**Background**

A firm rents racing and flight simulators to arcades, fairs and company events. It needs a two-axis motion simulator platform: a cockpit that carries a seated rider and the game controls, and tilts in pitch and roll as the game commands. Two people move and set up each unit. Strangers climb in and out all day, and few of them are careful.

**Goals**

- Carry riders of up to 150 kg.
- Tilt at least 9 degrees each way in pitch and in roll, each taken alone, and pass through level at 60 degrees a second or more.
- Survive a rider who stands with his full weight on one side of the cockpit, hauls or leans on any hand control with 500 N, or pushes the brake pedal with 800 N.
- Stop within the seated rider's reach. After a stop, or a loss of mains or computer, motion must not restart by itself.
- Keep fingers, feet and dust away from the drives.
- Let staff replace a worn drive on site with hand tools.

**Constraints**

- 600 units a year, as a middle-priced product.
- Six hours of use a day, in dry halls.
- It passes a door opening 700 mm wide, weighs at most 100 kg with seat and controls, and moves within a bay of 1.6 x 1.1 m.
- 230 V mains, at most 1,100 W; the firm's IEC C13 mains leads and USB type B leads must fit.
- It takes the firm's own equipment:
  - bucket seat, 450 mm across its side faces, with M8 threads 284 mm apart, the front ones 44 mm higher;
  - wheel base, M6 on 78 x 66 mm;
  - pedals, M6 on 145 x 210 mm;
  - shifter, M6 on 26 x 60 mm;
  - handbrake, two M6 at 26 mm;
  - flight stick, M6 on 70 x 70 mm;
  - four-point harness with 50 mm webbing and bolted anchors.

The designer's answer:

Positions are in mm from the floor under the pivot: x forward, y left, z up.

**Balancing the rider**

1. **Load cases.** The rider weighs 1,471 N. I place his centre of mass 75 mm behind the pivot and 347 mm above it. The moving frame, seat and controls are estimated at 45 kg.
   - Roll of 10 degrees: 1,471 x 0.347 x sin 10 = 89 N·m.
   - Pitched back 10 degrees: 1,471 x (0.347 sin 10 + 0.075 cos 10) = 197 N·m, before the nose-heavy cockpit helps.
   - Standing on one side: about 1,620 N on one drive, his 1,471 N and an estimated 150 N from the nose-heavy cockpit.

2. **A central universal joint carries the weight, and two drives only tilt.** Three lifting cranks without a joint would each hold 195 x 9.81 / 3 = 638 N, or 57 N·m on a 90 mm crank, before any tilting. With the joint, rods 363 mm ahead of it see 197 / 0.363 / 2 = 271 N each. The price is that there is no heave.

3. **The pivot can be shifted.** The base's upper rails and the spine both have holes at 20 mm steps, so the joint moves one step either way under the rider while the rods stay in place. One step changes the heaviest rider's moment by 29 N·m.

**Tilting in the height available**

4. **Cranks, not linear actuators.** Full pitch moves the rod's upper eye 63 mm each way, down to 197 mm above the floor. A linear actuator with that 126 mm stroke would have 71 mm left for its nut, bearings and two 36 mm eyes. A 90 mm crank with a 168 mm rod fits. Crank limits of 50 degrees up and 44 down give about 10.7 degrees nose up and 10.1 down. Roll of 10 degrees needs 236 x sin 10 = 41 mm at each rod. Full pitch and full roll cannot be combined, so the controller limits their sum. One degree past each limit the crank meets a polyurethane buffer.

5. **Motor and gearing.** Pitch needs at most 271 x 0.09 = 24 N·m per crank. Roll needs 17 N·m for the rider, and an estimated 25 N·m with the cockpit. A 250 W brushed motor gives 0.75 N·m at 3,200 rpm. Through a 3:1 planetary stage and a 20:1 worm, together 56 percent efficient, it delivers 25 N·m at 320 degrees a second, and about 40 N·m for short peaks.
   - The 20:1 worm alone gives at most 15 N·m, even without losses.
   - A 60:1 worm on the same centres has a lead angle of 1.6 degrees and about a third efficiency, so it also gives 15 N·m.

   The chosen worm's 4.8 degree lead should hold the cockpit at rest, so there is no holding brake. Shaking can make such a worm creep: if a test shows it, a brake must be added.

6. **Crank line.** A step above one rod puts 1,620 x 0.09 = 146 N·m on the crank. The 18 mm C45 shaft sees about 270 MPa beside its keyway. The key bears on the S355 hub at 191 MPa. The rods are M8, with lined rod ends that allow 22 degrees of misalignment.

**Frames that people stand on**

7. **Joint.** A bought cross with needle cups sits in four 8 mm cheek plates. It also takes yaw: 500 N sideways at the shifter, 468 mm ahead, puts 234 / 0.058 = 4.0 kN on each cheek. Shoulder screws of 10 mm in reamed holes take this in shear. Half a millimetre of play in the holes would swing the pedals by about 6 mm each way.

8. **Pedestal and base.** Weight plus rod pull is 2.5 kN at the joint; I double it for jolts. The 50 x 30 x 3 pedestal then sees 2,500 x 0.263 / 3.9 cm³ = 169 MPa in its crown. It stands on a welded frame of 20 mm square tube.

9. **Cockpit frame.** A 50 x 30 x 4 spine carries two seat bars, a cross bar for the rods and, through the front seat bar and the cross bar, two side rails that bear the wheel's uprights. The hard case is a foot on a side rail at the front seat bar. If the rail gave no help, the bar would see 1,471 x 0.21 / 0.92 cm³ = 336 MPa at the spine's edge, and more at its bolt holes. S235 would yield. I use S355, and count on the rail to take part of the load. The spine is of S355 too, with a 4 mm wall: in S235 with 3 mm, a step on the pedal plate's front corner would put 330 MPa beside the cross bar's bolts. Where a tube is wider inside than an M8 washer, steel sleeves or the cheek plates carry the bolt clamping.

10. **Control mounts.** The wheel sits on a slotted plate on a 4 mm deck. Shifter and handbrake share a shelf on the right upright, and the stick stands on the spine. The pedal plate rides on two 8 mm lugs, with four holes to set its slope.

**Covers, supply and stopping**

11. **Covers.** A 1.5 mm steel cover in five pieces closes the top and sides round drives and electronics. The top slides out sideways with the rods connected.

12. **Electronics.** The control box lies between the motors. It holds two 24 V, 21 A supplies, two motor bridges and a controller. A Hall sensor reads each crank. Keyed plugs join the leads, and those to the lid lie in loops so that it lifts 150 mm.

13. **Stop.** Stop and start buttons sit at the rider's left hip, about 510 mm from his shoulder. The stop, or a loss of mains or USB, drops a self-holding relay on each bridge. This cuts the motor and shorts it through 0.39 ohm until start is pressed. The lead runs along the front seat bar and hangs in a slack loop beside the pivot.

**Making 600 a year**

- Frame tubes and bars: sawn, drilled in jigs, MIG welded and powder coated. This needs no dedicated forming tools, but every joint must be a straight or mitred cut.
- Plates and brackets: laser cut, folded where needed. Cheek bores and bolt holes are finished in one set-up.
- Covers and box: laser-cut DC01 with simple folds.
- Output shafts, hubs and push rods: turned. Keyways are milled in the shafts and broached in the hubs.
- Bought: motors, gearboxes, universal joint, rod ends, sensors, supplies, buffers, feet and stop station.

**Assembly and service**

1. Weld and coat the frames; set rivet nuts, buffers and feet.
2. Fit the inlet and slide in the control box from the rear.
3. Lock the studs in the beds from below. Build each drive on the bench, set it over its studs and tighten its nuts from above, then fit its sensor.
4. Bolt on the pedestal. Press the needle cups into their cheeks on the bench, then slide them onto the cross.
5. Slide on the front cover, then build and lower the cockpit frame and pin it to its cheeks.
6. Connect the rods and level the cockpit.
7. Fit controls, seat and harness; test limits and stop; close the remaining covers.

**Check against the brief**

- Rider of 150 kg: drive torque not shown in pitch, as 24 of 25 N·m rests on an estimated efficiency. Roll, at an estimated 25, has no continuous reserve: to be tested, after a sum of the motor's heating, and a stronger motor fitted if it runs too hot.
- Tilt: met, 10 degrees each way for the 9 asked, not both in full at once.
- Speed through level: to be tested. Rated motor speed gives 79 degrees a second in pitch and 122 in roll, but with a heavy rider the drives may not reach 60 within the travel: the torque to accelerate him has to be worked out.
- Standing on one side: missed on the pedal plate, elsewhere to be tested. The front seat bar could yield at its bolt holes without the side rail's help: the rail's share must be calculated, and the bar strengthened if it is too small. The reducer at 146 N·m, and the M8 bolts that hold the rod ends 11 mm out from lug and crank, need proof, or a larger size. The pedal plate lies ahead of the front feet and must not be used as a step, as the unit would tip. At the plate's front edge the rider turns it about the front feet with 1,471 x 0.4 = 588 N·m; its own 88 kg, even if they all lay as far back as the pivot, would hold it with 88 x 9.81 x 0.457 = 395. Outriggers must bring the front feet forward to under the plate's front edge, clear of the pedals in every pose; their section, and their joint with the light lower rails past the covers, have to be worked out. A step on the plate's front corner puts 1,471 x (0.857 / 0.363 + 0.15 / 0.236) / 2 = 2,204 N on the nearer rod from the rider alone; with the cockpit's 150 N the crank takes 2,354 x 0.09 = 212 N·m. The spine sees 1,471 x 0.494 / 4.7 cm³ = 155 MPa at the cross bar, and about 290 MPa where its bolt holes leave about 2.5 cm³. That is below the yield of S355, but both the spine and the drives must be proved for that step too. The cross bar passes the same step on to the nearer rod: 2,354 x 0.211 = 497 N·m puts 497 / 1.8 cm³ = 276 MPa on it at the spine's edge, and up to 497 / 1.2 cm³ = 414 MPa at its bolt holes. In S235 it would yield. It must become a 30 x 30 x 4 tube of S355 with sleeves at its bolts, which leaves about 2 cm³ there and sees about 250 MPa.
- 500 N on hand controls: missed from the floor, otherwise to be tested. Someone beside the empty unit who hauls the wheel sideways tips it: 500 x 0.82 = 410 N·m against 88 x 9.81 x 0.283 = 244. The outriggers must widen its stance too, and come off for the door. The sums give 121 MPa in the strips behind the uprights and 94 MPa in the stick post, but about 220 MPa in the shelf's arm when the handbrake is hauled at mid-grip. That is too near the 235 of S235: the arm needs a 3 mm wall.
- 800 N on the brake: to be tested. The fork bolts are lightly loaded; the 3 mm pedal plate is the doubtful piece, and needs ribs if a bending sum shows that it yields.
- Stop and restart: provided for, to be tested.
- Fingers and feet: missed. At full nose-down pitch the open gap between cross bar and cover closes from 78 mm to about 12 mm, and to 8 mm under the bar's bolt heads. The gap between the pedal beam and the cover's nose closes to about 15 mm. The open underside lets dust in. A bellows must keep hands and feet out of these gaps, and out from under the pedal fork, which comes down to under 40 mm from the floor; its folded height has to be worked out. A floor sheet must close the underside, passing below cranks that reach down to about 15 mm from the floor, and the temperature of the drives and the control box must then be tested.
- Drive replacement: to be tested. With loose screws from below, the base would have to be propped up. Instead, M6 screws locked in the threaded beds serve as studs, and four nuts over the reducer's feet free the drive from above. The nuts are thin, as a lock nut would not come off its stud under the reducer's round housing. A step on the pedal plate pulls at the worst placed one with about 2.4 kN, a third of what it holds. The room for a spanner, and for lifting the drive off its studs beside the pedestal, has to be tried: the studs stand 12 mm out of the bed and, with the pedestal in its forward place, the motor's end has about 3 mm under the leg, so the drive must then be tipped up at the front.
- Six hours a day: to be tested, motor brushes above all, whose life must be asked of the maker. The pedestal's mitre welds see 2,500 x 0.22 / 3.9 cm³ = 141 MPa at each jolt, and their fatigue is still to be checked.
- Door: met, 600 of 700 mm over the feet.
- Bay: met, about 1.42 x 0.92 m of 1.6 x 1.1 with the cranks on their buffers.
- Moving by two people: not shown. It is 44 kg each, and the model has no castors or handles; they must be added.
- Mass: estimated at 88 kg, to be weighed. The additions above must fit in the 12 kg left.
- Power: 1,008 W of supply output draws 1,096 W at 92 percent efficiency; to be measured, and the motor current capped lower if it passes 1,100.
- Seat, controls and lead interfaces: met. Seat brackets 450 mm apart with holes at 284 and 44 mm; M6 holes at 78 x 66, 145 x 210, 26 x 60, 26 and 70 x 70 mm; bolted belt anchors; C14 inlet and USB type B socket.
- Price: not costed, and open until it is.

The model that follows still lacks the outriggers, bellows, floor sheet, stronger cross bar, thicker shelf arm and castors or handles. All six hold up its release: three of them protect people, and without the floor sheet the drives stay open to dust.

design.py (build123d, millimetres) builds the pieces and their assembly, and ends with product, the parts list, where each made piece names the folder of its shop programs. Its other words: bodies: what moves as one, the first standing still; joins: how the copies of a body hold; joints: a tree, each at 0 in the pose drawn; loops: pins that close a linkage; couples: gears, screws, belts and cables; cables: drawn only; order: each copy with the way it comes from, and how far; show: about six seconds of the product at work; carries: the load of its use; yearly: how many are made in a year; spec: the ratings, loads, sizes and flows of such a product; drives: what moves each axis; tools: tool points with their payload. Part 1 of 4:

FILE: design.py
"""Two-axis motion simulator platform: a cockpit on a universal joint, tilted by two crank drives.

X points forward, Y left and Z up; the origin lies on the floor under the pivot.
Cockpit sizes are given with the cockpit level. Of each pair, the first copy is the left one.
"""
import math
from bisect import bisect_left
from functools import cache
from itertools import accumulate
from typing import NamedTuple

from build123d import *


X, Y, Z = Vector(1, 0, 0), Vector(0, 1, 0), Vector(0, 0, 1)
SIDES = (1, -1)
CUT = Mode.SUBTRACT


def sin(a):
    return math.sin(math.radians(a))


def cos(a):
    return math.cos(math.radians(a))


def tan(a):
    return math.tan(math.radians(a))


# ---------------------------------------------------------------- stock and holes
# Steel tube: width, height, wall, corner radius
BEAM, RAIL, POST, SQUARE = (50, 30, 3, 4.5), (20, 30, 3, 3.5), (40, 20, 3, 3.5), (20, 20, 2, 3)
HEAVY, WIDE, STOUT = (20, 20, 3, 3.5), (30, 20, 3, 3.5), (50, 30, 4, 6)
TUBE = SQUARE[0]
SKIN, SHEET, STRAP, STRIP, PLATE, EDGE = 1.5, 3, 4, 6, 8, 0.5
M3_HOLE, M4_HOLE, M5_HOLE, M6_HOLE, M8_HOLE = 3.4, 4.5, 5.5, 6.6, 8.5
SLEEVE, SLEEVE_HOLE, STUD_D = (12, 1.5), 12.5, 4  # a sleeve drops in through one wall of a tube and stands on the other
CLINCH = {3: (4.2, 6.3, 1.5), 4: (5.4, 7.9, 2), 5: (6.4, 8.7, 2)}  # hole, body, height
RIVET_NUT = {5: (7, 8, 0.5, 11), 10: (13, 17, 1, 17)}  # hole, flange, its height, length

# ---------------------------------------------------------------- axes
PIVOT_Z, REST_PITCH = 253, 0.8
FULL_ROLL, FULL_PITCH = 16.2, (-10.8, 10.3)  # with the cranks on their buffers; in use 10 degrees each way
ROD_X, ROD_Y, ROD_Z = 363, 236, 260
CRANK_R, CRANK_UP, CRANK_DOWN, OVERRUN = 90, 50, 44, 1  # the buffers lie one degree past the limits
SHAFT_X, SHAFT_Z, DRIVE_Y = ROD_X - CRANK_R, 92, 160
ROD_LENGTH = ROD_Z - SHAFT_Z
WORM_RATIO, PLANET_RATIO, MOTOR_RPM = 20, 3, 3200

# ---------------------------------------------------------------- cover
WIDTH, COVER_REAR, COVER_FRONT = 590, -285, 485
COVER_LOW, COVER_LIP, COVER_TOP, SLOPE_RUN = 25, 43, 175, 113
TOP_HALF, TOP_STEP, TONGUE_HALF, SEAM = 281, 14, 115, 0.5
NOTCH_X, NOSE_LAP, LAP_SCREW_Y = 310, 20, 80  # the nose laps under the top cover
NOTCHES = {1: (143, 104), -1: (194, 135)}  # inner edge and foot; the left one leaves 25 mm round the hanger in every pose
FINGER_X, FINGER_Y = 285, (200, 260)  # 25 mm of room for a finger behind each crank
VENT_D, VENT_Y, VENT_Z = 18, 188, 58
LIP_SCREW_Y, LIP_SCREW_Z, SIDE_SCREW_X, CASTOR_HOLE_X = 284, 33, (190, 339), 460
SIDE_FLANGE, LIP_TAB = 15, 20
GROMMET_AT, GROMMET_HOLE, STOP_CABLE_D = (62, 119), 12, 6
TAB_X, TAB_Y, TAB_LENGTH = 110, 255, 28  # screws in the covers' tops

# ---------------------------------------------------------------- base frame
FRAME_Y, LOWER_Z, UPPER_Z = 283, 35, COVER_TOP - SKIN - TUBE / 2
LOWER_X, UPPER_X, FOOT_X = (-275, 475), (-164, 364), (-259, 457)
POSTS_X, CROSS_X, TIE_X = (-105, 0, 310), (-178, 190, 400), -154
STRUT_TOP, STRUT_SLOPE = (-150, 350), 50
BED_WIDTH, BED_STUD, PIVOT_STEP = 78, (6, 20), 20
BUFFER_D, BUFFER_L, BUFFER_STUD, BUFFER_BACK = 25, 15, (6, 9), 7  # a bar just behind each shaft carries a buffer on either face

# ---------------------------------------------------------------- pedestal and universal joint
CHEEK_REACH, CHEEK_BOLT, CHEEK_HEAD, CHEEK_NECK, CHEEK_HALF, CHEEK_BASE = 44, 20, 20, 27, 44, (31, 58)
CUP_D, CUP_LENGTH, CROSS_SPAN, TRUNNION_D = 24, 16, 74.5, 15  # universal joint 24 x 74.5 with inside snap rings
CUP_PRESS, CUP_FLOOR, CUP_RECESS, SNAP_RING = 0.05, 3.5, (17, 1.5), (22, 29, 1.5)
FIT_D, FIT_LENGTH, FIT_THREAD, FIT_HEAD = 10, 65, 13, (16, 7, 5)  # shoulder screws with an M8 thread, in reamed holes
CROWN_Z, CROWN_HALF, LEG_SLOPE, LEG_END = PIVOT_Z - CHEEK_REACH, 43, 12.5, 263
SHOE, SHOE_LENGTH, SHOE_BOLT = (30, 40, 4), 120, 45

# ---------------------------------------------------------------- drives
CASE_HALF, CASE_SIDE, CASE_FACE, CASE_TOP, CASE_FLANGE, CENTRES = 50, 35.5, 36.5, 71.5, 70, 40  # mounting sizes of the NMRV 040 worm reducer
CASE_FEET, CASE_FOOT, CASE_PCD, CASE_CLOCK, HOLLOW_HALF, HOLLOW_D = (35, 30), 6.5, 75, 45, 39, 30
SHAFT_D, SHAFT_FIT, KEY, KEY_SUNK, KEY_OUT = 18, 0.02, 6, 3.5, 2.8  # DIN 6885 keyway
KEYS, KEY_L = (0, 64), 40  # their middles along the shaft, and their length
COLLAR_D, COLLAR_L, HUB_D, HUB_SPIGOT, CRANK_FACE, HUB_END = 24, 3, 38, 32, 65, 87
CLIP_GROOVE, STUB_D, STUB_ROOT, STUB_END, END_SCREW, END_THREAD = (12, 1.35), 6, -45, -64, 6, 18  # DIN 6799 groove
CLIP_ROOM = 0.3  # between the reducer's hollow shaft and the clip's groove
CRANK_BOSS, CRANK_TIP = 24, 13
FLAT, FLAT_L = 0.5, 12  # on the stub and on the sensor's shaft, for the coupler's set screws
FLANGE, FLANGE_T, FLANGE_SCREW, PILOT_D = 76, 7, 32.5, 50
STAGE_L, MOTOR_D, MOTOR_L, BELL_D, BELL_L = 38, 76, 138, 64, 20  # the pedestal's leg passes over the end bell in its forward place
HAT_HALF, HAT_FOOT, HAT_TOP, HAT_WIDTH, BUSH_HOLE, PEG_HOLE = 27, 47, -86, 30, 10.3, 3.3
COUPLER_D, COUPLER_L, SENSOR_D, SENSOR_L, PEG_D, PEG_R = 16, 22, 22, 20, 3, 8.5
BALL_D, BALL_W, BALL_NECK, BALL_LEAN = 17.5, 18, 10.5, 22  # high-misalignment rod end M8
EYE_D, EYE_W, EYE_REACH, EYE_THREAD = 25, 9, 36, 16
ROD_D, ROD_ENGAGED, ROD_THREAD = 8, 12, 20
PIN_HOLE, BALL_WASHER = 8.1, (8.4, 16, 2)

# ---------------------------------------------------------------- cockpit frame
SPINE_Z = PIVOT_Z + CHEEK_REACH
SPINE_TOP, SPINE_LOW = SPINE_Z + BEAM[1] / 2, SPINE_Z - BEAM[1] / 2
SPINE_REAR, SPINE_KNEE, DROP, TOE_Z, TOE_END = -234, 390, 45, 177, 615
TOE_X = SPINE_KNEE + (SPINE_Z - TOE_Z) / tan(DROP)
BAR_X, BAR_HALF, BAR_TOP, PAIR = (-217, 63), (225, 245), SPINE_TOP + TUBE, 11
EAR_WIDTH, EAR_X, EAR_Z = 26, -220, 300
RAIL_Y, RAIL_REAR, RAIL_HOLE, RAIL_HOLES, PITCH = 235, -13, 308, 9, 30
LUG_Y, LUG_X, LUG_BOLTS = RAIL_Y - TUBE / 2 - PLATE, (350, 412), (RAIL_HOLE + 2 * PITCH, RAIL_HOLE + 3 * PITCH)
HANGER_LOW, LUG_HALF = 178, 13
UPRIGHT_X, UPRIGHT_LOW, UPRIGHT_KNEE, UPRIGHT_SLOPE, UPRIGHT_END = 600, 215, 660, 32, 55
UPRIGHT_HOLE, UPRIGHT_HOLES = 231, 15
UPRIGHT_BACK, UPRIGHT_FRONT = UPRIGHT_X - POST[0] / 2, UPRIGHT_X + POST[0] / 2
STRIP_X, STRIP_TOP, BRACE_X, BRACE_SLOPE = UPRIGHT_BACK - STRIP, 514, 420, 45
STRIP_BOLTS, SHELF_BOLTS = [UPRIGHT_HOLE + k * PITCH for k in (3, 5, 9)], [UPRIGHT_HOLE + k * PITCH for k in (10, 12)]
DECK_Z, DECK_HALF, DECK_DEPTH, DECK_SKIRT, DECK_BOLTS, DECK_NOTCH = 744, 161, 70, 30, (78, 106), 22
DECK_TUBE_Z = DECK_Z - STRAP - POST[1] / 2
SHOULDER_Y = RAIL_Y - (DECK_TUBE_Z - UPRIGHT_KNEE) / tan(UPRIGHT_SLOPE)
SHELF_Z, SHELF_X, SHELF_Y, STRIP_MARGIN = 560, (432, 503), (-295, -130), 13
SHELF_TOP, SHELF_MID = SHELF_Z + TUBE / 2 + SHEET, sum(SHELF_X) / 2
SHELF_RIBS = (-249, -145)
PEDAL_AT, PEDAL_SLOPE, PEDAL_LENGTH, PEDAL_HALF, HEEL = (559, 208), 12, 305, 150, 30
PEDAL_PIVOT, PEDAL_ARC, PEDAL_STEP = 528, 70, 10
PEDAL_SHIM = (6, 12, 1)  # the fork is 2 mm wider than its beam, and is packed to suit once it is on
STICK_X, STICK_Z, STICK_FOOT, STICK_BOLT, STICK_PLATE = 253, 420, (80, 44), 27, 96
BRACKET_Y, BRACKET_FOOT, BRACKET_X = 225, 52, (-234, 127)
SEAT_BOLTS, SEAT_STEP, SEAT_SLIDE = ((-193, 400), (91, 444)), 18, 7
SEAT_RAIL, SEAT_RAIL_Y, SEAT_RAIL_END = (25, 15, 2), 191, 110
WEB, WEB_T, ANCHOR_Y, ANCHOR_X = 50, 2, (72, 125), -244
STOP_X, STOP_Z, STOP_SIZE, STOP_SCREW = -45, 420, (106, 68), 40  # beside the rider's left hip, 510 mm from his shoulder
STOP_Y, STOP_BOLT, STOP_BOLT_Z, CABLE_TIES = (WIDTH - STOP_SIZE[1]) / 2, 30, 368, (70, 165)

# Where the buyer's controls are screwed on
WHEEL_X, WHEEL_Z, WHEEL_SCREWS = 323, 820, ((16, -62), 33)  # 78 x 66
MOUNT_X, MOUNT_HALF = (-73, 26), 64
MOUNT_SLOTS = ((16, 20, 45), (-50, 20, 56), (-62, 20, 56))  # row, from, to: for bases of 66 or 78 by 40 to 90, and a pair up to 112 apart
SHIFTER_Y, SHIFTER_SCREWS, BRAKE_Y, BRAKE_SCREW = -249, (13, 30), -170, 13
PEDAL_SCREWS, STICK_SCREW = ((90, 235), 105), 35

# ---------------------------------------------------------------- control box
BOX_X, BOX_HALF, BOX_EAR, BOX_FLANGE, BOX_SCREW_Y = (-165, 176), 105, 10, 16, 80
BOX_LOW, BOX_TOP = LOWER_Z + TUBE / 2 + RIVET_NUT[5][2], 140
BOX_WALL, LID_SCREW_X = BOX_HALF - SKIN, (-120, 150)
SUPPLY, SUPPLY_X, SUPPLY_Z, SUPPLY_SCREWS = (232, 31, 81), 56, 92, (95, 20)
BOARD_T, BOARD_Z, BOARD_HOLE = 1.6, BOX_LOW + 8, 3.2
BRIDGE, BRIDGE_AT, BRIDGE_HOLES = ((-147, 55), 32), (80, 37), ((-142, -78, 0, 50), 27)  # a board's two ends, and its half width
CONTROLLER, CONTROLLER_AT, CONTROLLER_HOLES = ((-38, 38), 35), (-118, -66), ((-33, 33), 30)
BRIDGE_PLUGS, POWER_PITCH = {"power": (46, -4), "motor": (-119, -16), "signal": (-66, -1.25), "stop": (-90, -3), "fan": (35, 9),
                             "resistor": (23, 27)}, 7.2
RESISTOR_AT, RESISTOR_HOLES, RESISTOR_PITCH = (73, 35), (19.85, 10.7), 5  # aluminium-clad resistor, 50 W size
CONTROLLER_PLUGS = {"left bridge": (30, 12), "right bridge": (30, -12), "left sensor": (-6, 29), "right sensor": (12, 29)}
USB_X, USB_WINDOW = CONTROLLER_AT[0], (16, 15)
SOCKET_X, MAINS_SOCKET_X, STOP_SOCKET_X, MOTOR_SOCKET_Z, SENSOR_SOCKET_Z, STOP_SOCKET_Z = -82, -128, -105, 92, 120, 66
EARTH_AT, LID_EARTH_AT, FAN_Z, FAN, FAN_T, FAN_SCREW = (-140, 20), (-140, 20), 98, 60, 15, 25

# ---------------------------------------------------------------- connector plate, behind a window in the left panel
PORT_X, PORT_Y, PORT_Z = sum(POSTS_X[:2]) / 2, FRAME_Y - TUBE / 2, (LOWER_Z + UPPER_Z) / 2
PORT_SIZE, PORT_WINDOW, PORT_WINDOW_Z, PORT_EARTH = (105, 106), (72, 84), 91, (-30, 122)
INLET_Z, INLET_WINDOW, INLET_SCREW = 80, (28, 48), 20  # IEC 60320 C14
USB_PORT_Z, USB_PORT_WINDOW, USB_PORT_SCREW = 121, (14, 13), 14  # USB type B


# ---------------------------------------------------------------- features
def boss(d, at, way, length, mode=Mode.ADD):
    """A cylinder from a point along a direction."""
    with Locations(Plane(Vector(at), z_dir=way)):
        Cylinder(d / 2, length, align=(Align.CENTER, Align.CENTER, Align.MIN), mode=mode)


def drill(d, at, way, depth):
    boss(d, at, way, depth, CUT)


def block(xs, ys, zs, mode=Mode.ADD):
    with Locations((sum(xs) / 2, sum(ys) / 2, sum(zs) / 2)):
        Box(abs(xs[1] - xs[0]), abs(ys[1] - ys[0]), abs(zs[1] - zs[0]), mode=mode)


def outline(*corners):
    """A face from corners (u, v), or (u, v, radius) where they are rounded."""
    turn = sum(a[0] * b[1] - b[0] * a[1] for a, b in zip(corners, corners[1:] + corners[:1]))
    corners = corners if turn > 0 else corners[::-1]
    face = Face(Wire.make_polygon([c[:2] for c in corners]))
    for u, v, radius in (c for c in corners if len(c) == 3):
        face = face.fillet_2d(radius, [face.vertices().sort_by_distance((u, v, 0))[0]])
    return face


def slab(face, plane, start, end, mode=Mode.ADD):
    """A face extruded between two heights above a plane."""
    extrude(plane.offset(start) * face, amount=end - start, dir=plane.z_dir, mode=mode)


def turned(profile, axis=Axis.Z, mode=Mode.ADD):
    """A profile of (radius, height) points revolved about an axis."""
    across_it = Plane(axis.position, z_dir=axis.direction).x_dir
    plane = Plane(axis.position, x_dir=across_it, z_dir=across_it.cross(axis.direction))
    revolve(plane * outline(*profile), axis, mode=mode)


def inset(points, d):
    """An open chain of points, moved by d to its left."""
    points = [Vector(p) for p in points]
    left = [Z.cross(b - a).normalized() for a, b in zip(points, points[1:])]
    pairs = zip(left[:1] + left, left + left[-1:])
    return [p + (m + n) * (d / (1 + m.dot(n))) for p, (m, n) in zip(points, pairs)]


def folded(points, t):
    """The section of sheet that lies left of a chain of points, bent with an inside radius of one thickness."""
    near, far = [Vector(p) for p in points], inset(points, t)
    convex = [(b - a).cross(c - b).Z > 0 for a, b, c in zip(near, near[1:], near[2:])]
    side = lambda chain, outer: [(p.X, p.Y, *([2 * t if convex[k - 1] == outer else t] if 0 < k <= len(convex) else [])) for k, p in enumerate(chain)]
    return outline(*side(near, True), *side(far, False)[::-1])


def grid(xs, y):
    return [(x, s * y) for x in xs for s in SIDES]


def corners(x, y):
    return grid((-x, x), y)


SIDE_VIEW = Plane((0, 0, 0), x_dir=X, z_dir=-Y)  # u forward, v up; heights count to the right
END_VIEW = Plane.YZ


# ---------------------------------------------------------------- sawn and drilled lengths
class Length(NamedTuple):
    """Stock along X from 0. Its end cuts lean by start and end; holes are (diameter, mouth, direction, depth)."""
    section: tuple
    length: float
    start: float = 0
    end: float = 0
    holes: tuple = ()


def down(section, xs, d=M8_HOLE, ys=(0,), walls=2):
    return tuple((d, (x, y, section[1] / 2), (0, 0, -1), section[1] if walls == 2 else section[2]) for x in xs for y in ys)


def sideways(section, xs, d=M8_HOLE, walls=2):
    return tuple((d, (x, section[0] / 2, 0), (0, -1, 0), section[0] if walls == 2 else section[2]) for x in xs)


def sleeved(section, holes, far=False):
    """Through holes, opened for a sleeve in the wall where the drill enters, or in the far one."""
    wider = [(tuple(m + w * depth for m, w in zip(mouth, way)), tuple(-w for w in way)) if far else (mouth, way) for d, mouth, way, depth in holes]
    return holes + tuple((SLEEVE_HOLE, mouth, way, section[2]) for mouth, way in wider)


def beyond(start, places):
    return [p - start for p in places]


def sawn(cut):
    """A length of tube or flat bar, mitred and drilled."""
    width, height = cut.section[:2]
    with BuildPart() as piece:
        with BuildSketch(END_VIEW.offset(-height)):
            if len(cut.section) == 2:
                Rectangle(width, height)
            else:
                wall, radius = cut.section[2:]
                RectangleRounded(width, height, radius)
                RectangleRounded(width - 2 * wall, height - 2 * wall, radius - wall, mode=CUT)
        extrude(amount=cut.length + 2 * height)
        split(bisect_by=Plane((0, 0, 0), z_dir=(cos(cut.start), 0, -sin(cut.start))), keep=Keep.TOP)
        split(bisect_by=Plane((cut.length, 0, 0), z_dir=(cos(cut.end), 0, -sin(cut.end))), keep=Keep.BOTTOM)
        for d, mouth, way, depth in cut.holes:
            drill(d, mouth, way, depth)
    return piece.part


LOWER_RAIL = Length(SQUARE, LOWER_X[1] - LOWER_X[0], holes=down(SQUARE, beyond(LOWER_X[0], FOOT_X), RIVET_NUT[10][0])
                    + sideways(SQUARE, beyond(LOWER_X[0], SIDE_SCREW_X), RIVET_NUT[5][0], walls=1))
UPPER_RAIL = Length(HEAVY, UPPER_X[1] - UPPER_X[0],
                    holes=down(HEAVY, beyond(UPPER_X[0], [s * SHOE_BOLT + k * PIVOT_STEP for s in SIDES for k in (-1, 0, 1)])))
BASE_POST = Length(SQUARE, UPPER_Z - LOWER_Z - TUBE)
BASE_STRUT = Length(SQUARE, BASE_POST.length / sin(STRUT_SLOPE), STRUT_SLOPE - 90, STRUT_SLOPE - 90)
FLAT_BAR, HEAVY_BAR = (TUBE, STRIP), (TUBE, PLATE)
COVER_TAB = Length(HEAVY_BAR, TAB_LENGTH, holes=down(HEAVY_BAR, [FRAME_Y - TUBE / 2 - TAB_Y], 5))
CROSS_HALF = FRAME_Y - TUBE / 2
CROSS_TUBE = Length(SQUARE, 2 * CROSS_HALF)
BOX_TUBE = Length(SQUARE, 2 * CROSS_HALF, holes=down(SQUARE, beyond(-CROSS_HALF, (-BOX_SCREW_Y, BOX_SCREW_Y)), RIVET_NUT[5][0], walls=1))
BUFFER_X, BUFFER_Y, BED_EDGE = SHAFT_X - BUFFER_BACK, DRIVE_Y + CRANK_FACE - PLATE / 2, DRIVE_Y + BED_WIDTH / 2
BUFFER_BAR = Length((TUBE, TUBE), CROSS_HALF - BED_EDGE, holes=sideways((TUBE, TUBE), [BUFFER_Y - BED_EDGE], BUFFER_STUD[0]))
CROWN = Length(BEAM, 2 * CROWN_HALF, -LEG_SLOPE / 2, LEG_SLOPE / 2, sideways(BEAM, beyond(-CROWN_HALF, (-CHEEK_BOLT, CHEEK_BOLT)), FIT_D))
LEG = Length(BEAM, (LEG_END - CROWN_HALF) / cos(LEG_SLOPE), -LEG_SLOPE / 2, -LEG_SLOPE)
SPINE = Length(STOUT, SPINE_KNEE - SPINE_REAR, 0, DROP / 2,
               sleeved(STOUT, down(STOUT, beyond(SPINE_REAR, BAR_X), ys=(-PAIR, PAIR)), far=True)
               + sleeved(STOUT, down(STOUT, [ROD_X - SPINE_REAR], ys=(-PAIR, PAIR)))
               + sleeved(STOUT, down(STOUT, beyond(SPINE_REAR, (STICK_X - STICK_BOLT, STICK_X + STICK_BOLT))), far=True)
               + sideways(STOUT, beyond(SPINE_REAR, [k * PIVOT_STEP for k in range(-5, 3)]), FIT_D))
PEDAL_DROP = Length(BEAM, (SPINE_Z - TOE_Z) / sin(DROP), -DROP / 2, -DROP / 2)
PEDAL_BEAM = Length(BEAM, TOE_END - TOE_X, DROP / 2, 0, sideways(BEAM, beyond(TOE_X, (PEDAL_PIVOT, PEDAL_PIVOT + PEDAL_ARC)), M6_HOLE))
REAR_BAR = Length(WIDE, 2 * BAR_HALF[0], holes=sleeved(WIDE, down(WIDE, [BAR_HALF[0] + s * PAIR for s in SIDES]))
                  + sleeved(WIDE, down(WIDE, [BAR_HALF[0] + s * y for y in (*ANCHOR_Y, SEAT_RAIL_Y) for s in SIDES]), far=True))
FRONT_BAR = Length(HEAVY, 2 * BAR_HALF[1], holes=down(HEAVY, [BAR_HALF[1] + s * y for y in (PAIR, SEAT_RAIL_Y, RAIL_Y) for s in SIDES]))
CROSS_BAR = Length(RAIL, 2 * LUG_Y, holes=down(RAIL, (LUG_Y - PAIR, LUG_Y + PAIR)))
HANGER = Length(SQUARE, SPINE_LOW - HANGER_LOW)
SIDE_RAIL = Length(RAIL, STRIP_X - RAIL_REAR,
                   holes=sleeved(RAIL, sideways(RAIL, beyond(RAIL_REAR, [RAIL_HOLE + k * PITCH for k in range(RAIL_HOLES)])), far=True)
                   + down(RAIL, beyond(RAIL_REAR, [BAR_X[1] + k * PITCH for k in range(-2, 3)])))
BRACE = Length(SQUARE, (STRIP_X - BRACE_X) / cos(BRACE_SLOPE), BRACE_SLOPE - 90, BRACE_SLOPE)
RAIL_STRIP = Length(FLAT_BAR, STRIP_TOP - SPINE_LOW, holes=down(FLAT_BAR, beyond(SPINE_LOW, STRIP_BOLTS)))
KNEE_CUT = (90 - UPRIGHT_SLOPE) / 2
UPRIGHT = Length(POST, UPRIGHT_KNEE - UPRIGHT_LOW, 0, KNEE_CUT,
                 sideways(POST, beyond(UPRIGHT_LOW, [UPRIGHT_HOLE + k * PITCH for k in range(UPRIGHT_HOLES - 1)] + [UPRIGHT_KNEE - 12])))
UPRIGHT_SLANT = Length(POST, (DECK_TUBE_Z - UPRIGHT_KNEE) / sin(UPRIGHT_SLOPE), -KNEE_CUT, UPRIGHT_SLOPE / 2)
UPRIGHT_TOP = Length(POST, SHOULDER_Y - UPRIGHT_END, -UPRIGHT_SLOPE / 2, 0,
                     sleeved(POST, down(POST, [SHOULDER_Y - y for y in DECK_BOLTS]), far=True))
SHELF_STRIP = Length(HEAVY_BAR, SHELF_BOLTS[1] - SHELF_BOLTS[0] + 2 * STRIP_MARGIN, holes=down(HEAVY_BAR, beyond(SHELF_BOLTS[0] - STRIP_MARGIN, SHELF_BOLTS)))
SHELF_ARM = Length(SQUARE, UPRIGHT_BACK - PLATE - SHELF_X[1] - TUBE / 2)
SHELF_RIB = Length(SQUARE, SHELF_X[1] - SHELF_X[0] - TUBE)
SHELF_TUBE = Length(SQUARE, SHELF_Y[1] - SHELF_Y[0])
STICK_POST = Length(POST, STICK_Z - SPINE_TOP - PLATE - STRAP)
SPINE_SLEEVE, BAR_SLEEVE = STOUT[1] - STOUT[2], WIDE[1] - WIDE[2]


@cache
def make_lower_rail():
    return sawn(LOWER_RAIL)


@cache
def make_upper_rail():
    return sawn(UPPER_RAIL)


@cache
def make_base_post():
    return sawn(BASE_POST)


@cache
def make_base_strut():
    return sawn(BASE_STRUT)


@cache
def make_cover_tab():
    return sawn(COVER_TAB)


@cache
def make_cross_tube():
    return sawn(CROSS_TUBE)


@cache
def make_box_tube():
    return sawn(BOX_TUBE)


@cache
def make_buffer_bar():
    return sawn(BUFFER_BAR)


@cache
def make_pedestal_crown():
    return sawn(CROWN)


@cache
def make_pedestal_leg():
    return sawn(LEG)


@cache
def make_spine():
    return sawn(SPINE)


@cache
def make_pedal_drop():
    return sawn(PEDAL_DROP)


@cache
def make_pedal_beam():
    return sawn(PEDAL_BEAM)


@cache
def make_rear_seat_bar():
    return sawn(REAR_BAR)


@cache
def make_front_seat_bar():
    return sawn(FRONT_BAR)


@cache
def make_cross_bar():
    return sawn(CROSS_BAR)


@cache
def make_hanger():
    return sawn(HANGER)


@cache
def make_side_rail():
    return sawn(SIDE_RAIL)


@cache
def make_brace():
    return sawn(BRACE)


@cache
def make_rail_strip():
    return sawn(RAIL_STRIP)


@cache
def make_upright():
    return sawn(UPRIGHT)


@cache
def make_upright_slant():
    return sawn(UPRIGHT_SLANT)


@cache
def make_upright_top():
    return sawn(UPRIGHT_TOP)


@cache
def make_shelf_strip():
    return sawn(SHELF_STRIP)


@cache
def make_shelf_arm():
    return sawn(SHELF_ARM)


@cache
def make_shelf_tube():
    return sawn(SHELF_TUBE)


@cache
def make_shelf_rib():
    return sawn(SHELF_RIB)


@cache
def make_stick_post():
    return sawn(STICK_POST)


def sleeve(length):
    """Takes a bolt's grip through a tube that is wider than its head."""
    d, wall = SLEEVE
    with BuildPart() as tube:
        with BuildSketch():
            Circle(d / 2)
            Circle(d / 2 - wall, mode=CUT)
        extrude(amount=length)
    return tube.part


@cache
def make_spine_sleeve():
    return sleeve(SPINE_SLEEVE)


@cache
def make_bar_sleeve():
    return sleeve(BAR_SLEEVE)


SHOE_HOLES = tuple((M8_HOLE, (SHOE_LENGTH / 2 + s * SHOE_BOLT, FRAME_Y - LEG_END, 0), (0, 0, 1), SHOE[2]) for s in SIDES)
SEAT_RAIL_LENGTH = SEAT_RAIL_END - BRACKET_X[0]
SEAT_RAIL_HOLES = tuple((M8_HOLE, (x, 0, 0), (0, 0, 1), SEAT_RAIL[2]) for x in beyond(BRACKET_X[0], BAR_X))


@cache
def make_pedestal_shoe():
    """The angle that seats each pedestal leg on an upper rail."""
    flat, leg, wall = SHOE
    with BuildPart() as shoe:
        slab(outline((0, 0), (flat, 0), (flat, wall), (wall, wall), (wall, leg), (0, leg)), END_VIEW, 0, SHOE_LENGTH)
        for hole in SHOE_HOLES:
            drill(*hole)
    return shoe.part


@cache
def make_seat_rail():
    width, height, wall = SEAT_RAIL
    with BuildPart() as rail:
        block((0, SEAT_RAIL_LENGTH), (-width / 2, width / 2), (0, height))
        block((0, SEAT_RAIL_LENGTH), (wall - width / 2, width / 2 - wall), (wall, height), CUT)
        for hole in SEAT_RAIL_HOLES:
            drill(*hole)
    return rail.part


# ---------------------------------------------------------------- cover
SLOPE = math.degrees(math.atan2(COVER_TOP - COVER_LIP, SLOPE_RUN))


TOP_SKIN, PEDESTAL_GAP = (COVER_TOP - SKIN, COVER_TOP), BEAM[0] / 2 + PIVOT_STEP + 2


def end_cover(end, top, reach):
    """Lip, slope and top of an end cover whose lip stands at x = end and whose top runs to x = reach."""
    s = math.copysign(1, end)
    path = [(end, COVER_LOW), (end, COVER_LIP), (end - s * (top - COVER_LIP) / tan(SLOPE), top), (reach, top)]
    slab(folded(path if s > 0 else path[::-1], SKIN), SIDE_VIEW, -WIDTH / 2, WIDTH / 2)
    for side in SIDES:
        drill(M5_HOLE, (end, side * LIP_SCREW_Y, LIP_SCREW_Z), -s * X, SKIN)


def cut_top(s):
    """Opens a top round the pedestal's legs, in all three of their places, and drills it for the tabs."""
    for side in SIDES:
        block((0, s * PEDESTAL_GAP), (side * TONGUE_HALF, side * WIDTH), TOP_SKIN, CUT)
        block((0, s * (SHOE_LENGTH / 2 + PIVOT_STEP + 2)), (side * (LEG_END - 2), side * WIDTH), TOP_SKIN, CUT)
        drill(M6_HOLE, (s * TAB_X, side * TAB_Y, COVER_TOP), -Z, SKIN)


def slope_plane(end, z):
    """On the outer face of a slope at height z; X runs down the slope."""
    s = math.copysign(1, end)
    return Plane((end - s * (z - COVER_LIP) / tan(SLOPE), 0, z), x_dir=(s * cos(SLOPE), 0, -sin(SLOPE)), z_dir=(s * sin(SLOPE), 0, cos(SLOPE)))


@cache
def make_rear_cover():
    with BuildPart() as cover:
        end_cover(COVER_REAR, COVER_TOP, -SEAM)
        for side in SIDES:
            block((0, COVER_REAR + SLOPE_RUN + TOP_STEP), (side * TOP_HALF, side * WIDTH), TOP_SKIN, CUT)
        cut_top(-1)
        with BuildSketch(slope_plane(COVER_REAR, VENT_Z)):
            with Locations(*grid([0], VENT_Y)):
                Circle(VENT_D / 2)
        extrude(amount=-SKIN, mode=CUT)
    return cover.part


LAP_SCREWS = grid([NOTCH_X - NOSE_LAP / 2], LAP_SCREW_Y)


@cache
def make_front_cover():
    """The nose. Its notches are open to the rear, so that it comes off past the rods."""
    top = COVER_TOP - SKIN
    with BuildPart() as cover:
        end_cover(COVER_FRONT, top, NOTCH_X - NOSE_LAP)
        for side, (y, z) in NOTCHES.items():  # on the slope
            block((0, COVER_FRONT - SLOPE_RUN + 2 * SKIN), (side * y, side * WIDTH), (top - 3 * SKIN, top), CUT)
            slab(outline((0, side * y), (0, side * WIDTH), (-SLOPE_RUN, side * WIDTH), (-SLOPE_RUN, side * y)), slope_plane(COVER_FRONT, z), -3 * SKIN, SKIN, CUT)
        for x, y in LAP_SCREWS:
            drill(CLINCH[5][0], (x, y, top), -Z, SKIN)
    return cover.part


@cache
def make_top_cover():
    """Lies over the drives and slides out sideways, between the pedestal and the rods. The stop lead leaves it by a slit."""
    x, y = GROMMET_AT
    with BuildPart() as cover:
        block((SEAM, NOTCH_X), (-TOP_HALF, TOP_HALF), TOP_SKIN)
        cut_top(1)
        for side in SIDES:
            block((FINGER_X, NOTCH_X), [side * v for v in FINGER_Y], TOP_SKIN, CUT)
        drill(GROMMET_HOLE, (x, y, COVER_TOP), -Z, SKIN)
        block((PEDESTAL_GAP, x), (y - STOP_CABLE_D / 2 - SEAM, y + STOP_CABLE_D / 2 + SEAM), TOP_SKIN, CUT)
        for spot in LAP_SCREWS:
            drill(M6_HOLE, (*spot, COVER_TOP), -Z, SKIN)
    return cover.part


@cache
def side_panel():
    """Its flanges lie under the slopes of the end covers; the tabs behind the lips take clinch nuts."""
    ends = [[(COVER_FRONT, COVER_LOW), (COVER_FRONT, COVER_LIP), (COVER_FRONT - SLOPE_RUN, COVER_TOP)],
            [(COVER_REAR + SLOPE_RUN, COVER_TOP), (COVER_REAR, COVER_LIP), (COVER_REAR, COVER_LOW)]]
    front, rear = (inset(chain, 3 * SKIN) for chain in ends)
    rise = COVER_TOP - SKIN - front[2].Y
    front[2], rear[0] = front[2] + Vector(-rise / tan(SLOPE), rise), rear[0] + Vector(rise / tan(SLOPE), rise)
    rim = front + rear
    with BuildPart() as panel:
        slab(outline(*((p.X, p.Y) for p in rim)), SIDE_VIEW, -WIDTH / 2, SKIN - WIDTH / 2)
        for k, reach, gaps in ((0, LIP_TAB, (0, 1)), (1, SIDE_FLANGE, (4, 8)), (3, SIDE_FLANGE, (8, 4)), (4, LIP_TAB, (1, 0))):
            a, b = (Vector(p.X, WIDTH / 2, p.Y) for p in rim[k:k + 2])
            way = (b - a).normalized()
            section = folded([(-SKIN, 0), (2 * SKIN, 0), (2 * SKIN, reach)], SKIN)
            slab(section, Plane(a, x_dir=Y.cross(way), z_dir=-way), gaps[1] - (b - a).length, -gaps[0])
        for end, s in ((COVER_REAR, 1), (COVER_FRONT, -1)):
            drill(CLINCH[5][0], (end, LIP_SCREW_Y, LIP_SCREW_Z), s * X, 2 * SKIN)
        for x in (*SIDE_SCREW_X, CASTOR_HOLE_X):
            drill(M5_HOLE, (x, WIDTH / 2, LOWER_Z), -Y, SKIN)
    return panel.part


@cache
def make_left_panel():
    with BuildPart() as panel:
        add(side_panel())
        with BuildSketch(SIDE_VIEW.offset(-WIDTH / 2)):
            with Locations((PORT_X, PORT_WINDOW_Z)):
                RectangleRounded(*PORT_WINDOW, 6)
        extrude(amount=SKIN, mode=CUT)
    return panel.part


@cache
def make_right_panel():
    with BuildPart() as panel:
        add(mirror(side_panel(), Plane.XZ, mode=Mode.PRIVATE))
    return panel.part


# ---------------------------------------------------------------- plates and brackets
BED_X = (CROSS_X[1] + TUBE / 2 - SHAFT_X, CROSS_X[2] - TUBE / 2 - SHAFT_X)


@cache
def make_motor_bed():
    with BuildPart() as bed:
        with BuildSketch():
            with Locations((sum(BED_X) / 2, 0)):
                Rectangle(BED_X[1] - BED_X[0], BED_WIDTH)
            with Locations(*corners(*CASE_FEET)):
                Circle(BED_STUD[0] / 2, mode=CUT)
        extrude(amount=PLATE)
    return bed.part


@cache
def make_connector_plate():
    """Carries the mains inlet with its switch and fuse, the USB socket and the frame's earth stud; Z = 0 is its outer face."""
    with BuildPart() as plate:
        with BuildSketch():
            RectangleRounded(*PORT_SIZE, 3)
            for z, window, screw, d in ((INLET_Z, INLET_WINDOW, INLET_SCREW, CLINCH[3][0]), (USB_PORT_Z, USB_PORT_WINDOW, USB_PORT_SCREW, M3_HOLE)):
                with Locations((0, z - PORT_Z)):
                    RectangleRounded(*window, 1, mode=CUT)
                    with GridLocations(2 * screw, 1, 2, 1):
                        Circle(d / 2, mode=CUT)
            with Locations((PORT_EARTH[0], PORT_EARTH[1] - PORT_Z)):
                Circle(STUD_D / 2, mode=CUT)
        extrude(amount=SHEET)
    return plate.part


@cache
def make_cheek_plate():
    """Its bore holds a needle cup round the row of needles; Z = 0 is the outer face."""
    near, far = CHEEK_BASE
    with BuildPart() as cheek:
        with BuildSketch():
            half = [(CHEEK_HEAD - 2, -CHEEK_HEAD, CHEEK_HEAD), (CHEEK_NECK + 2, near, 10), (CHEEK_HALF, near + 3, 5), (CHEEK_HALF, far, 5)]
            add(outline(*half, *((-u, v, r) for u, v, r in half[::-1])))
            with Locations((-CHEEK_BOLT, CHEEK_REACH), (CHEEK_BOLT, CHEEK_REACH)):
                Circle(FIT_D / 2, mode=CUT)
        extrude(amount=PLATE)
        turned([(0, 0), (CUP_D / 2, 0), (CUP_D / 2, PLATE - EDGE), (CUP_D / 2 + EDGE, PLATE), (0, PLATE)], mode=CUT)
    return cheek.part


@cache
def make_rear_lug():
    """The lug at each end of the rear seat bar, for the optional dampers."""
    with BuildPart() as ear:
        with BuildSketch():
            with Locations((0, (BAR_TOP - EAR_Z) / 2)):
                Rectangle(EAR_WIDTH, BAR_TOP - EAR_Z)
            Circle(EAR_WIDTH / 2)
            Circle(M8_HOLE / 2, mode=CUT)
        extrude(amount=SHEET)
    return ear.part


@cache
def make_rod_lug():
    """Closes the cross bar, takes the rod's upper bolt in an M8 thread and carries the side rail."""
    rear, front = beyond(ROD_X, LUG_X)
    low, top, waist = -LUG_HALF, SPINE_TOP - ROD_Z, SPINE_LOW - ROD_Z
    with BuildPart() as lug:
        with BuildSketch():
            add(outline((rear, low, 8), (LUG_HALF, low, 8), (LUG_HALF, waist, 4), (front, waist, 4), (front, top, 4), (rear, top, 4)))
            with Locations(*((x - ROD_X, SPINE_Z - ROD_Z) for x in LUG_BOLTS)):
                Circle(M8_HOLE / 2, mode=CUT)
        extrude(amount=PLATE)
        drill(ROD_D, (0, 0, 0), Z, PLATE)
    return lug.part


def mount_slots(rows):
    with BuildSketch() as slots:
        for x, near, far in rows:
            with Locations(*grid([x], (near + far) / 2)):
                SlotCenterToCenter(far - near, M6_HOLE, rotation=90)
    return slots.sketch


@cache
def make_wheel_deck():
    half = DECK_DEPTH / 2
    with BuildPart() as deck:
        slab(folded([(half, -DECK_SKIRT), (half, 0), (-half, 0), (-half, -DECK_SKIRT)], STRAP), SIDE_VIEW, -DECK_HALF, DECK_HALF)
        fillet(deck.edges().filter_by(Axis.X).group_by(Axis.Z)[0], 3)
        for side in SIDES:
            block((-half, half), (side * DECK_NOTCH - 3, side * DECK_NOTCH + 3), (-DECK_SKIRT, 5 - DECK_SKIRT), CUT)
            for y in DECK_BOLTS:
                drill(M8_HOLE, (0, side * y, 0), -Z, STRAP)
        slab(mount_slots(MOUNT_SLOTS[:1]), Plane.XY, -STRAP, 0, CUT)
    return deck.part


@cache
def make_wheel_mount():
    """Welded on the deck, under the wheel's base."""
    with BuildPart() as mount:
        with BuildSketch():
            with Locations((sum(MOUNT_X) / 2, 0)):
                RectangleRounded(MOUNT_X[1] - MOUNT_X[0], 2 * MOUNT_HALF, 6)
        extrude(amount=STRAP)
        slab(mount_slots(MOUNT_SLOTS), Plane.XY, 0, STRAP, CUT)
    return mount.part


SHELF_SCREWS = ([(SHELF_MID + x, SHIFTER_Y + y) for x, y in corners(*SHIFTER_SCREWS)], [(SHELF_MID + s * BRAKE_SCREW, BRAKE_Y) for s in SIDES])


@cache
def make_shelf_plate():
    with BuildPart() as plate:
        with BuildSketch():
            with Locations((0, sum(SHELF_Y) / 2 - SHIFTER_Y)):
                RectangleRounded(SHELF_X[1] - SHELF_X[0] + TUBE, SHELF_Y[1] - SHELF_Y[0], 3)
            with Locations(*((x - SHELF_MID, y - SHIFTER_Y) for x, y in SHELF_SCREWS[0] + SHELF_SCREWS[1])):
                Circle(M6_HOLE / 2, mode=CUT)
        extrude(amount=SHEET)
    return plate.part


@cache
def make_pedal_plate():
    """Z = 0 is its top face; the rear edge is turned up as a heel stop."""
    with BuildPart() as plate:
        slab(folded([(0, HEEL), (0, -SHEET), (PEDAL_LENGTH, -SHEET)], SHEET), SIDE_VIEW, -PEDAL_HALF, PEDAL_HALF)
        fillet(plate.edges().filter_by(Axis.Z).group_by(Axis.X)[-1], 12)
        with BuildSketch():
            with Locations(*grid(PEDAL_SCREWS[0], PEDAL_SCREWS[1]), *grid(PEDAL_SCREWS[0], 60)):
                SlotOverall(46, M6_HOLE)
        extrude(amount=-SHEET, mode=CUT)
        with BuildSketch(END_VIEW):
            with Locations((0, 18)):  # the slots stand clear of the bend
                with GridLocations(74, 1, 4, 1):
                    SlotOverall(48, 8)
        extrude(amount=SHEET, mode=CUT)
    return plate.part


@cache
def make_pedal_lug():
    """Straddles the pedal beam: it swings about the rear bolt, and four holes set the plate's slope."""
    under = lambda x: (x, PEDAL_AT[1] - TOE_Z - SHEET / cos(PEDAL_SLOPE) + (x + PEDAL_PIVOT - PEDAL_AT[0]) * tan(PEDAL_SLOPE))
    with BuildPart() as lug:
        with BuildSketch():
            add(outline((-13, 14, 6), (-13, -15, 11), (14, -15, 11), (30, 9, 6), (45, 9, 6), (53, -35, 11), (82, -35, 11), (83, 19, 8),
                        (272, under(272)[1] - 6), under(272), under(40)))
            Circle(M6_HOLE / 2, mode=CUT)
            with PolarLocations(PEDAL_ARC, 4, -2 * PEDAL_STEP, 3 * PEDAL_STEP, endpoint=True):
                Circle(M6_HOLE / 2, mode=CUT)
        extrude(amount=PLATE)
    return lug.part


@cache
def make_stick_foot():
    with BuildPart() as foot:
        with BuildSketch():
            RectangleRounded(*STICK_FOOT, 4)
            with GridLocations(2 * STICK_BOLT, 1, 2, 1):
                Circle(M8_HOLE / 2, mode=CUT)
        extrude(amount=PLATE)
    return foot.part


@cache
def make_stick_plate():
    with BuildPart() as plate:
        with BuildSketch():
            RectangleRounded(STICK_PLATE, STICK_PLATE, 8)
            with Locations(*corners(STICK_SCREW, STICK_SCREW)):
                Circle(M6_HOLE / 2, mode=CUT)
        extrude(amount=STRAP)
    return plate.part


@cache
def seat_bracket():
    """Side mount of the seat; Y = 0 is its inner face and Z = 0 its foot. The two lowest front holes are for seats with lower bosses."""
    rear, front = BRACKET_X
    root = 4 * SHEET
    with BuildPart() as bracket:
        slab(folded([(SHEET - BRACKET_FOOT, 0), (SHEET, 0), (SHEET, root)], SHEET), END_VIEW, rear, front)
        slab(outline((rear, root), (front, root), (111, 146, 30), (72, 146, 12), (0, 60, 8), (-128, 60, 8), (-172, 100, 12), (-222, 100, 14)),
             SIDE_VIEW, -SHEET, 0)
        with BuildSketch(SIDE_VIEW.offset(-SHEET)):
            (rear_x, rear_z), (front_x, front_z) = SEAT_BOLTS
            with Locations(*((rear_x, rear_z + k * SEAT_STEP - BAR_TOP) for k in (0, 1))):  # the rear bolt slides as the seat is tilted
                SlotCenterToCenter(SEAT_SLIDE, M8_HOLE)
            with Locations(*((front_x, front_z + k * SEAT_STEP - BAR_TOP) for k in (-2, -1, 0, 1))):
                Circle(M8_HOLE / 2)
        extrude(amount=SHEET, mode=CUT)
        for x in BAR_X:
            drill(M8_HOLE, (x, SEAT_RAIL_Y - BRACKET_Y, 0), Z, SHEET)
    return bracket.part


@cache
def make_left_seat_bracket():
    with BuildPart() as bracket:
        add(seat_bracket())
        for s in SIDES:
            drill(M6_HOLE, (STOP_X + s * STOP_BOLT, 0, STOP_BOLT_Z - BAR_TOP), Y, SHEET)
    return bracket.part


@cache
def make_right_seat_bracket():
    with BuildPart() as bracket:
        add(mirror(seat_bracket(), Plane.XZ, mode=Mode.PRIVATE))
    return bracket.part


STOP_FACE = BRACKET_Y + SHEET


@cache
def make_stop_bracket():
    """Carries the stop box on the left seat bracket; Y = 0 is its back and Z = 0 its top."""
    half, bolts, middle = STOP_SIZE[0] / 2 - 3, STOP_BOLT_Z - STOP_Z, STOP_Y - STOP_FACE
    with BuildPart() as bracket:
        slab(folded([(middle + 24, 0), (0, 0), (0, bolts - 18)], SHEET), END_VIEW, -half, half)
        fillet(bracket.edges().filter_by(Axis.Z).group_by(Axis.Y)[-1] + bracket.edges().filter_by(Axis.Y).group_by(Axis.Z)[0], 6)
        for s in SIDES:
            drill(M6_HOLE, (s * STOP_BOLT, 0, bolts), Y, SHEET)
            drill(M5_HOLE, (s * STOP_SCREW, middle, 0), -Z, SHEET)
    return bracket.part


@cache
def make_sensor_bracket():
    top, foot = HAT_TOP, -CASE_FACE
    with BuildPart() as hat:
        path = [(-HAT_FOOT, foot - SKIN), (-HAT_HALF - SKIN, foot - SKIN), (-HAT_HALF - SKIN, top)]
        slab(folded(path + [(-x, y) for x, y in path[::-1]], SKIN), Plane.XY, -HAT_WIDTH / 2, HAT_WIDTH / 2)
        drill(BUSH_HOLE, (0, top, 0), Y, SKIN)
        drill(PEG_HOLE, (PEG_R * cos(CASE_CLOCK), top, PEG_R * sin(CASE_CLOCK)), Y, SKIN)
        for s in SIDES:
            drill(M6_HOLE, (s * CASE_PCD / 2, foot, 0), -Y, SKIN)
    return hat.part


# ---------------------------------------------------------------- crank and rod: Z is each piece's axis
HUB_START, GROOVE_START = HOLLOW_HALF + COLLAR_L, -HOLLOW_HALF - CLIP_ROOM
SHAFT_END = HUB_END - 0.5


@cache
def make_output_shaft():
    r, stub, groove = (SHAFT_D - SHAFT_FIT) / 2, (STUB_D - SHAFT_FIT) / 2, CLIP_GROOVE[0] / 2
    clip = GROOVE_START - CLIP_GROOVE[1]
    with BuildPart() as shaft:
        turned([(0, STUB_END), (stub - EDGE, STUB_END), (stub, STUB_END + EDGE), (stub, STUB_ROOT), (r - EDGE, STUB_ROOT), (r, STUB_ROOT + EDGE),
                (r, clip), (groove, clip), (groove, GROOVE_START), (r, GROOVE_START), (r, HOLLOW_HALF), (COLLAR_D / 2, HOLLOW_HALF),
                (COLLAR_D / 2, HUB_START), (r, HUB_START), (r, SHAFT_END - EDGE), (r - EDGE, SHAFT_END), (0, SHAFT_END)])
        with BuildSketch(END_VIEW.offset(SHAFT_D / 2 - KEY_SUNK)):
            with Locations(*((0, middle) for middle in KEYS)):
                SlotOverall(KEY_L, KEY, rotation=90)
        extrude(amount=KEY, mode=CUT)
        block((STUB_D / 2 - FLAT, STUB_D), (-STUB_D, STUB_D), (STUB_END, STUB_END + FLAT_L), CUT)
        drill(END_SCREW, (0, 0, SHAFT_END), -Z, END_THREAD)
        drill(END_SCREW - 1, (0, 0, SHAFT_END), -Z, END_THREAD + 4)
    return shaft.part


@cache
def make_crank_hub():
    r, length, shoulder = SHAFT_D / 2, HUB_END - HUB_START, CRANK_FACE - PLATE - HUB_START
    with BuildPart() as hub:
        turned([(r + EDGE, 0), (HUB_D / 2, 0), (HUB_D / 2, shoulder), (HUB_SPIGOT / 2, shoulder), (HUB_SPIGOT / 2, length - EDGE),
                (HUB_SPIGOT / 2 - EDGE, length), (r, length), (r, EDGE)])
        block((0, r + KEY_OUT), (-KEY / 2, KEY / 2), (0, length), CUT)
    return hub.part


def on_crank(angle, *corners):
    """Corners given ahead of and below the shaft while the crank points down by an angle, on the crank."""
    return [(x * cos(angle) + drop * sin(angle), drop * cos(angle) - x * sin(angle), *radius) for x, drop, *radius in corners]

@cache
def make_crank_arm():
    """Y points down. The heel meets the front buffer flat at the end of the down stroke, and the tail the rear one at the end of the up stroke."""
    front, rear = (s * (TUBE / 2 + BUFFER_L) - BUFFER_BACK for s in SIDES)
    foot = SHAFT_Z - LOWER_Z + BUFFER_D / 2
    lean = math.degrees(math.asin((CRANK_BOSS - CRANK_TIP) / CRANK_R))
    touch = lambda x, r, s: (x + r * sin(lean), s * r * cos(lean))
    with BuildPart() as arm:
        with BuildSketch():
            with BuildLine():
                ThreePointArc(touch(0, CRANK_BOSS, 1), (-CRANK_BOSS, 0), touch(0, CRANK_BOSS, -1))
                Line(touch(0, CRANK_BOSS, -1), touch(CRANK_R, CRANK_TIP, -1))
                ThreePointArc(touch(CRANK_R, CRANK_TIP, -1), (CRANK_R + CRANK_TIP, 0), touch(CRANK_R, CRANK_TIP, 1))
                Line(touch(CRANK_R, CRANK_TIP, 1), touch(0, CRANK_BOSS, 1))
            make_face()
            add(outline(*on_crank(CRANK_DOWN + OVERRUN, (front, front), (front, foot, 3)), touch(CRANK_R, CRANK_TIP, 1)))
            add(outline(*on_crank(-CRANK_UP - OVERRUN, (rear, foot, 3), (rear, 34, 8), (0, 16), (0, -CRANK_BOSS), (rear - 26, 24, 24), (rear - 12, foot, 6))))
            Circle(HUB_SPIGOT / 2 + 0.15, mode=CUT)
        extrude(amount=PLATE)
        drill(PIN_HOLE, (CRANK_R, 0, 0), Z, PLATE)
    return arm.part


PUSH_ROD = ROD_LENGTH - 2 * (EYE_REACH - ROD_ENGAGED)


@cache
def make_push_rod():
    r = ROD_D / 2
    with BuildPart() as rod:
        turned([(0, 0), (r - 1, 0), (r, 1), (r, PUSH_ROD - 1), (r - 1, PUSH_ROD), (0, PUSH_ROD)])
    return rod.part


# ---------------------------------------------------------------- control box
SOCKETS = ([("Motor", 20, SOCKET_X, MOTOR_SOCKET_Z, s) for s in SIDES] + [("Signal", 12, SOCKET_X, SENSOR_SOCKET_Z, s) for s in SIDES]
           + [("Stop", 16, STOP_SOCKET_X, STOP_SOCKET_Z, 1), ("Mains", 20, MAINS_SOCKET_X, MOTOR_SOCKET_Z, 1)])
RESISTOR_SCREWS = [(RESISTOR_AT[0] + k * RESISTOR_HOLES[0], s * RESISTOR_AT[1] - k * RESISTOR_HOLES[1]) for s in SIDES for k in SIDES]
BOX_SCREWS, LID_SCREWS = grid(CROSS_X[:2], BOX_SCREW_Y), grid(LID_SCREW_X, BOX_HALF - BOX_FLANGE + 6.5)
SUPPLY_HOLES = [(SUPPLY_X + x, SUPPLY_Z + z) for x, z in corners(*SUPPLY_SCREWS)]
BOARD_SCREWS = ([(BRIDGE_AT[0] + x, s * BRIDGE_AT[1] + y) for s in SIDES for x, y in grid(*BRIDGE_HOLES)]
                + [(CONTROLLER_AT[0] + x, CONTROLLER_AT[1] + y) for x, y in grid(*CONTROLLER_HOLES)])
UNDER_FLANGE = [(x, y) for x, y in BOARD_SCREWS if abs(y) > BOX_HALF - BOX_FLANGE]  # the driver reaches these through the flange


@cache
def make_box_tray():
    """Its front ear is slotted, so that the box slides out to the rear once the two rear screws are out."""
    with BuildPart() as tray:
        path = [(BOX_FLANGE - BOX_HALF, BOX_TOP), (-BOX_HALF, BOX_TOP), (-BOX_HALF, BOX_LOW)]
        slab(folded(path + [(-y, z) for y, z in path[::-1]], SKIN), END_VIEW, *BOX_X)
        reach = BOX_SCREW_Y + BOX_EAR
        slab(outline(*((x, y, 4) for x, y in [(CROSS_X[0] - BOX_EAR, -reach), (CROSS_X[1] + BOX_EAR, -reach), (CROSS_X[1] + BOX_EAR, reach),
                                              (CROSS_X[0] - BOX_EAR, reach)])),
             Plane.XY, BOX_LOW, BOX_LOW + SKIN)
        for d, spots, z in ((M5_HOLE, BOX_SCREWS, BOX_LOW), (CLINCH[3][0], BOARD_SCREWS, BOX_LOW), (STUD_D, [EARTH_AT], BOX_LOW),
                            (CLINCH[4][0], LID_SCREWS, BOX_TOP - SKIN), (7, UNDER_FLANGE, BOX_TOP - SKIN)):
            for x, y in spots:
                drill(d, (x, y, z), Z, SKIN)
        for x, y in BOX_SCREWS[2:]:
            block((x, x + BOX_EAR), (y - M5_HOLE / 2, y + M5_HOLE / 2), (BOX_LOW, BOX_LOW + SKIN), CUT)
        for x, z in SUPPLY_HOLES:
            drill(M4_HOLE, (x, -BOX_HALF, z), Y, 2 * BOX_HALF)
        for kind, d, x, z, s in SOCKETS:
            drill(d + 0.3, (x, s * BOX_WALL, z), s * Y, SKIN)
        with BuildSketch(SIDE_VIEW.offset(BOX_WALL)):
            with Locations((USB_X, BOARD_Z + BOARD_T + 6)):
                RectangleRounded(*USB_WINDOW, 1)
        extrude(amount=SKIN, mode=CUT)
    return tray.part


LID_X = (BOX_X[0] - 2 * SKIN - SEAM, BOX_X[1] + 2 * SKIN + SEAM)


@cache
def make_box_lid():
    """Air comes in by the slots at the rear and leaves through the fan."""
    low, top = BOX_LOW + SKIN + SEAM, BOX_TOP + SKIN
    with BuildPart() as lid:
        slab(folded([(LID_X[1], low), (LID_X[1], top), (LID_X[0], top), (LID_X[0], low)], SKIN), SIDE_VIEW, -BOX_HALF, BOX_HALF)
        for d, spots in ((M4_HOLE, LID_SCREWS), (M3_HOLE, RESISTOR_SCREWS), (STUD_D, [LID_EARTH_AT])):
            for x, y in spots:
                drill(d, (x, y, BOX_TOP), Z, SKIN)
        with BuildSketch(END_VIEW.offset(LID_X[0])):
            with Locations((0, FAN_Z)):
                with GridLocations(9, 1, 14, 1):
                    SlotOverall(50, 3.5, rotation=90)
        with BuildSketch(END_VIEW.offset(LID_X[1] - SKIN)):
            with Locations((0, FAN_Z)):
                for y in range(-24, 25, 6):
                    with Locations((y, 0)):
                        SlotOverall(2 * round(math.sqrt(28 ** 2 - y * y)), 3.5, rotation=90)
                with Locations(*corners(FAN_SCREW, FAN_SCREW)):
                    Circle(M4_HOLE / 2)
        extrude(amount=SKIN, mode=CUT)
    return lid.part


def board(size, holes):
    (rear, front), half = size
    with BuildPart() as bare:
        with BuildSketch():
            with Locations(((rear + front) / 2, 0)):
                Rectangle(front - rear, 2 * half)
            with Locations(*grid(*holes)):
                Circle(BOARD_HOLE / 2, mode=CUT)
        extrude(amount=BOARD_T)
    return bare.part


@cache
def make_bridge_board():
    return board(BRIDGE, BRIDGE_HOLES)


@cache
def make_controller_board():
    return board(CONTROLLER, CONTROLLER_HOLES)


# ---------------------------------------------------------------- standard parts
HEADS = {"Cap": {5: (8.5, 5, 4), 6: (10, 6, 5), 8: (13, 8, 6)}, "Button": {3: (5.7, 1.65, 2), 4: (7.6, 2.2, 2.5), 5: (9.5, 2.75, 3), 8: (14, 4.4, 5)}}
NYLOCS = {3: (5.5, 2.4, 4), 4: (7, 3.2, 5), 6: (10, 5.2, 7), 8: (13, 6.8, 9.2)}  # across flats, hexagon, height
WASHERS = {3: (3.2, 7, 0.5), 4: (4.3, 9, 0.8), 6: (6.4, 12, 1.6), 8: (8.4, 16, 1.6)}
END_WASHER = (6.4, 25, 2)


@cache
def make_screw(kind, d, length):
    across_it, high, key = HEADS[kind][d]
    r, tip = across_it / 2, min(0.12 * d, 0.6)
    head = [(r, 0.9 * high), (r - 0.1 * high, high)] if kind == "Cap" else [(r, 0.15 * high), (0.9 * r, 0.42 * high), (0.7 * r, 0.75 * high), (0.45 * r, high)]
    with BuildPart() as screw:
        turned([(0, -length), (d / 2 - tip, -length), (d / 2, tip - length), (d / 2, 0), (r, 0), *head, (0, high)])
        with BuildSketch(Plane.XY.offset(high)):
            RegularPolygon(key / 2, 6, major_radius=False)
        extrude(amount=-0.55 * high, mode=CUT)
    return screw.part
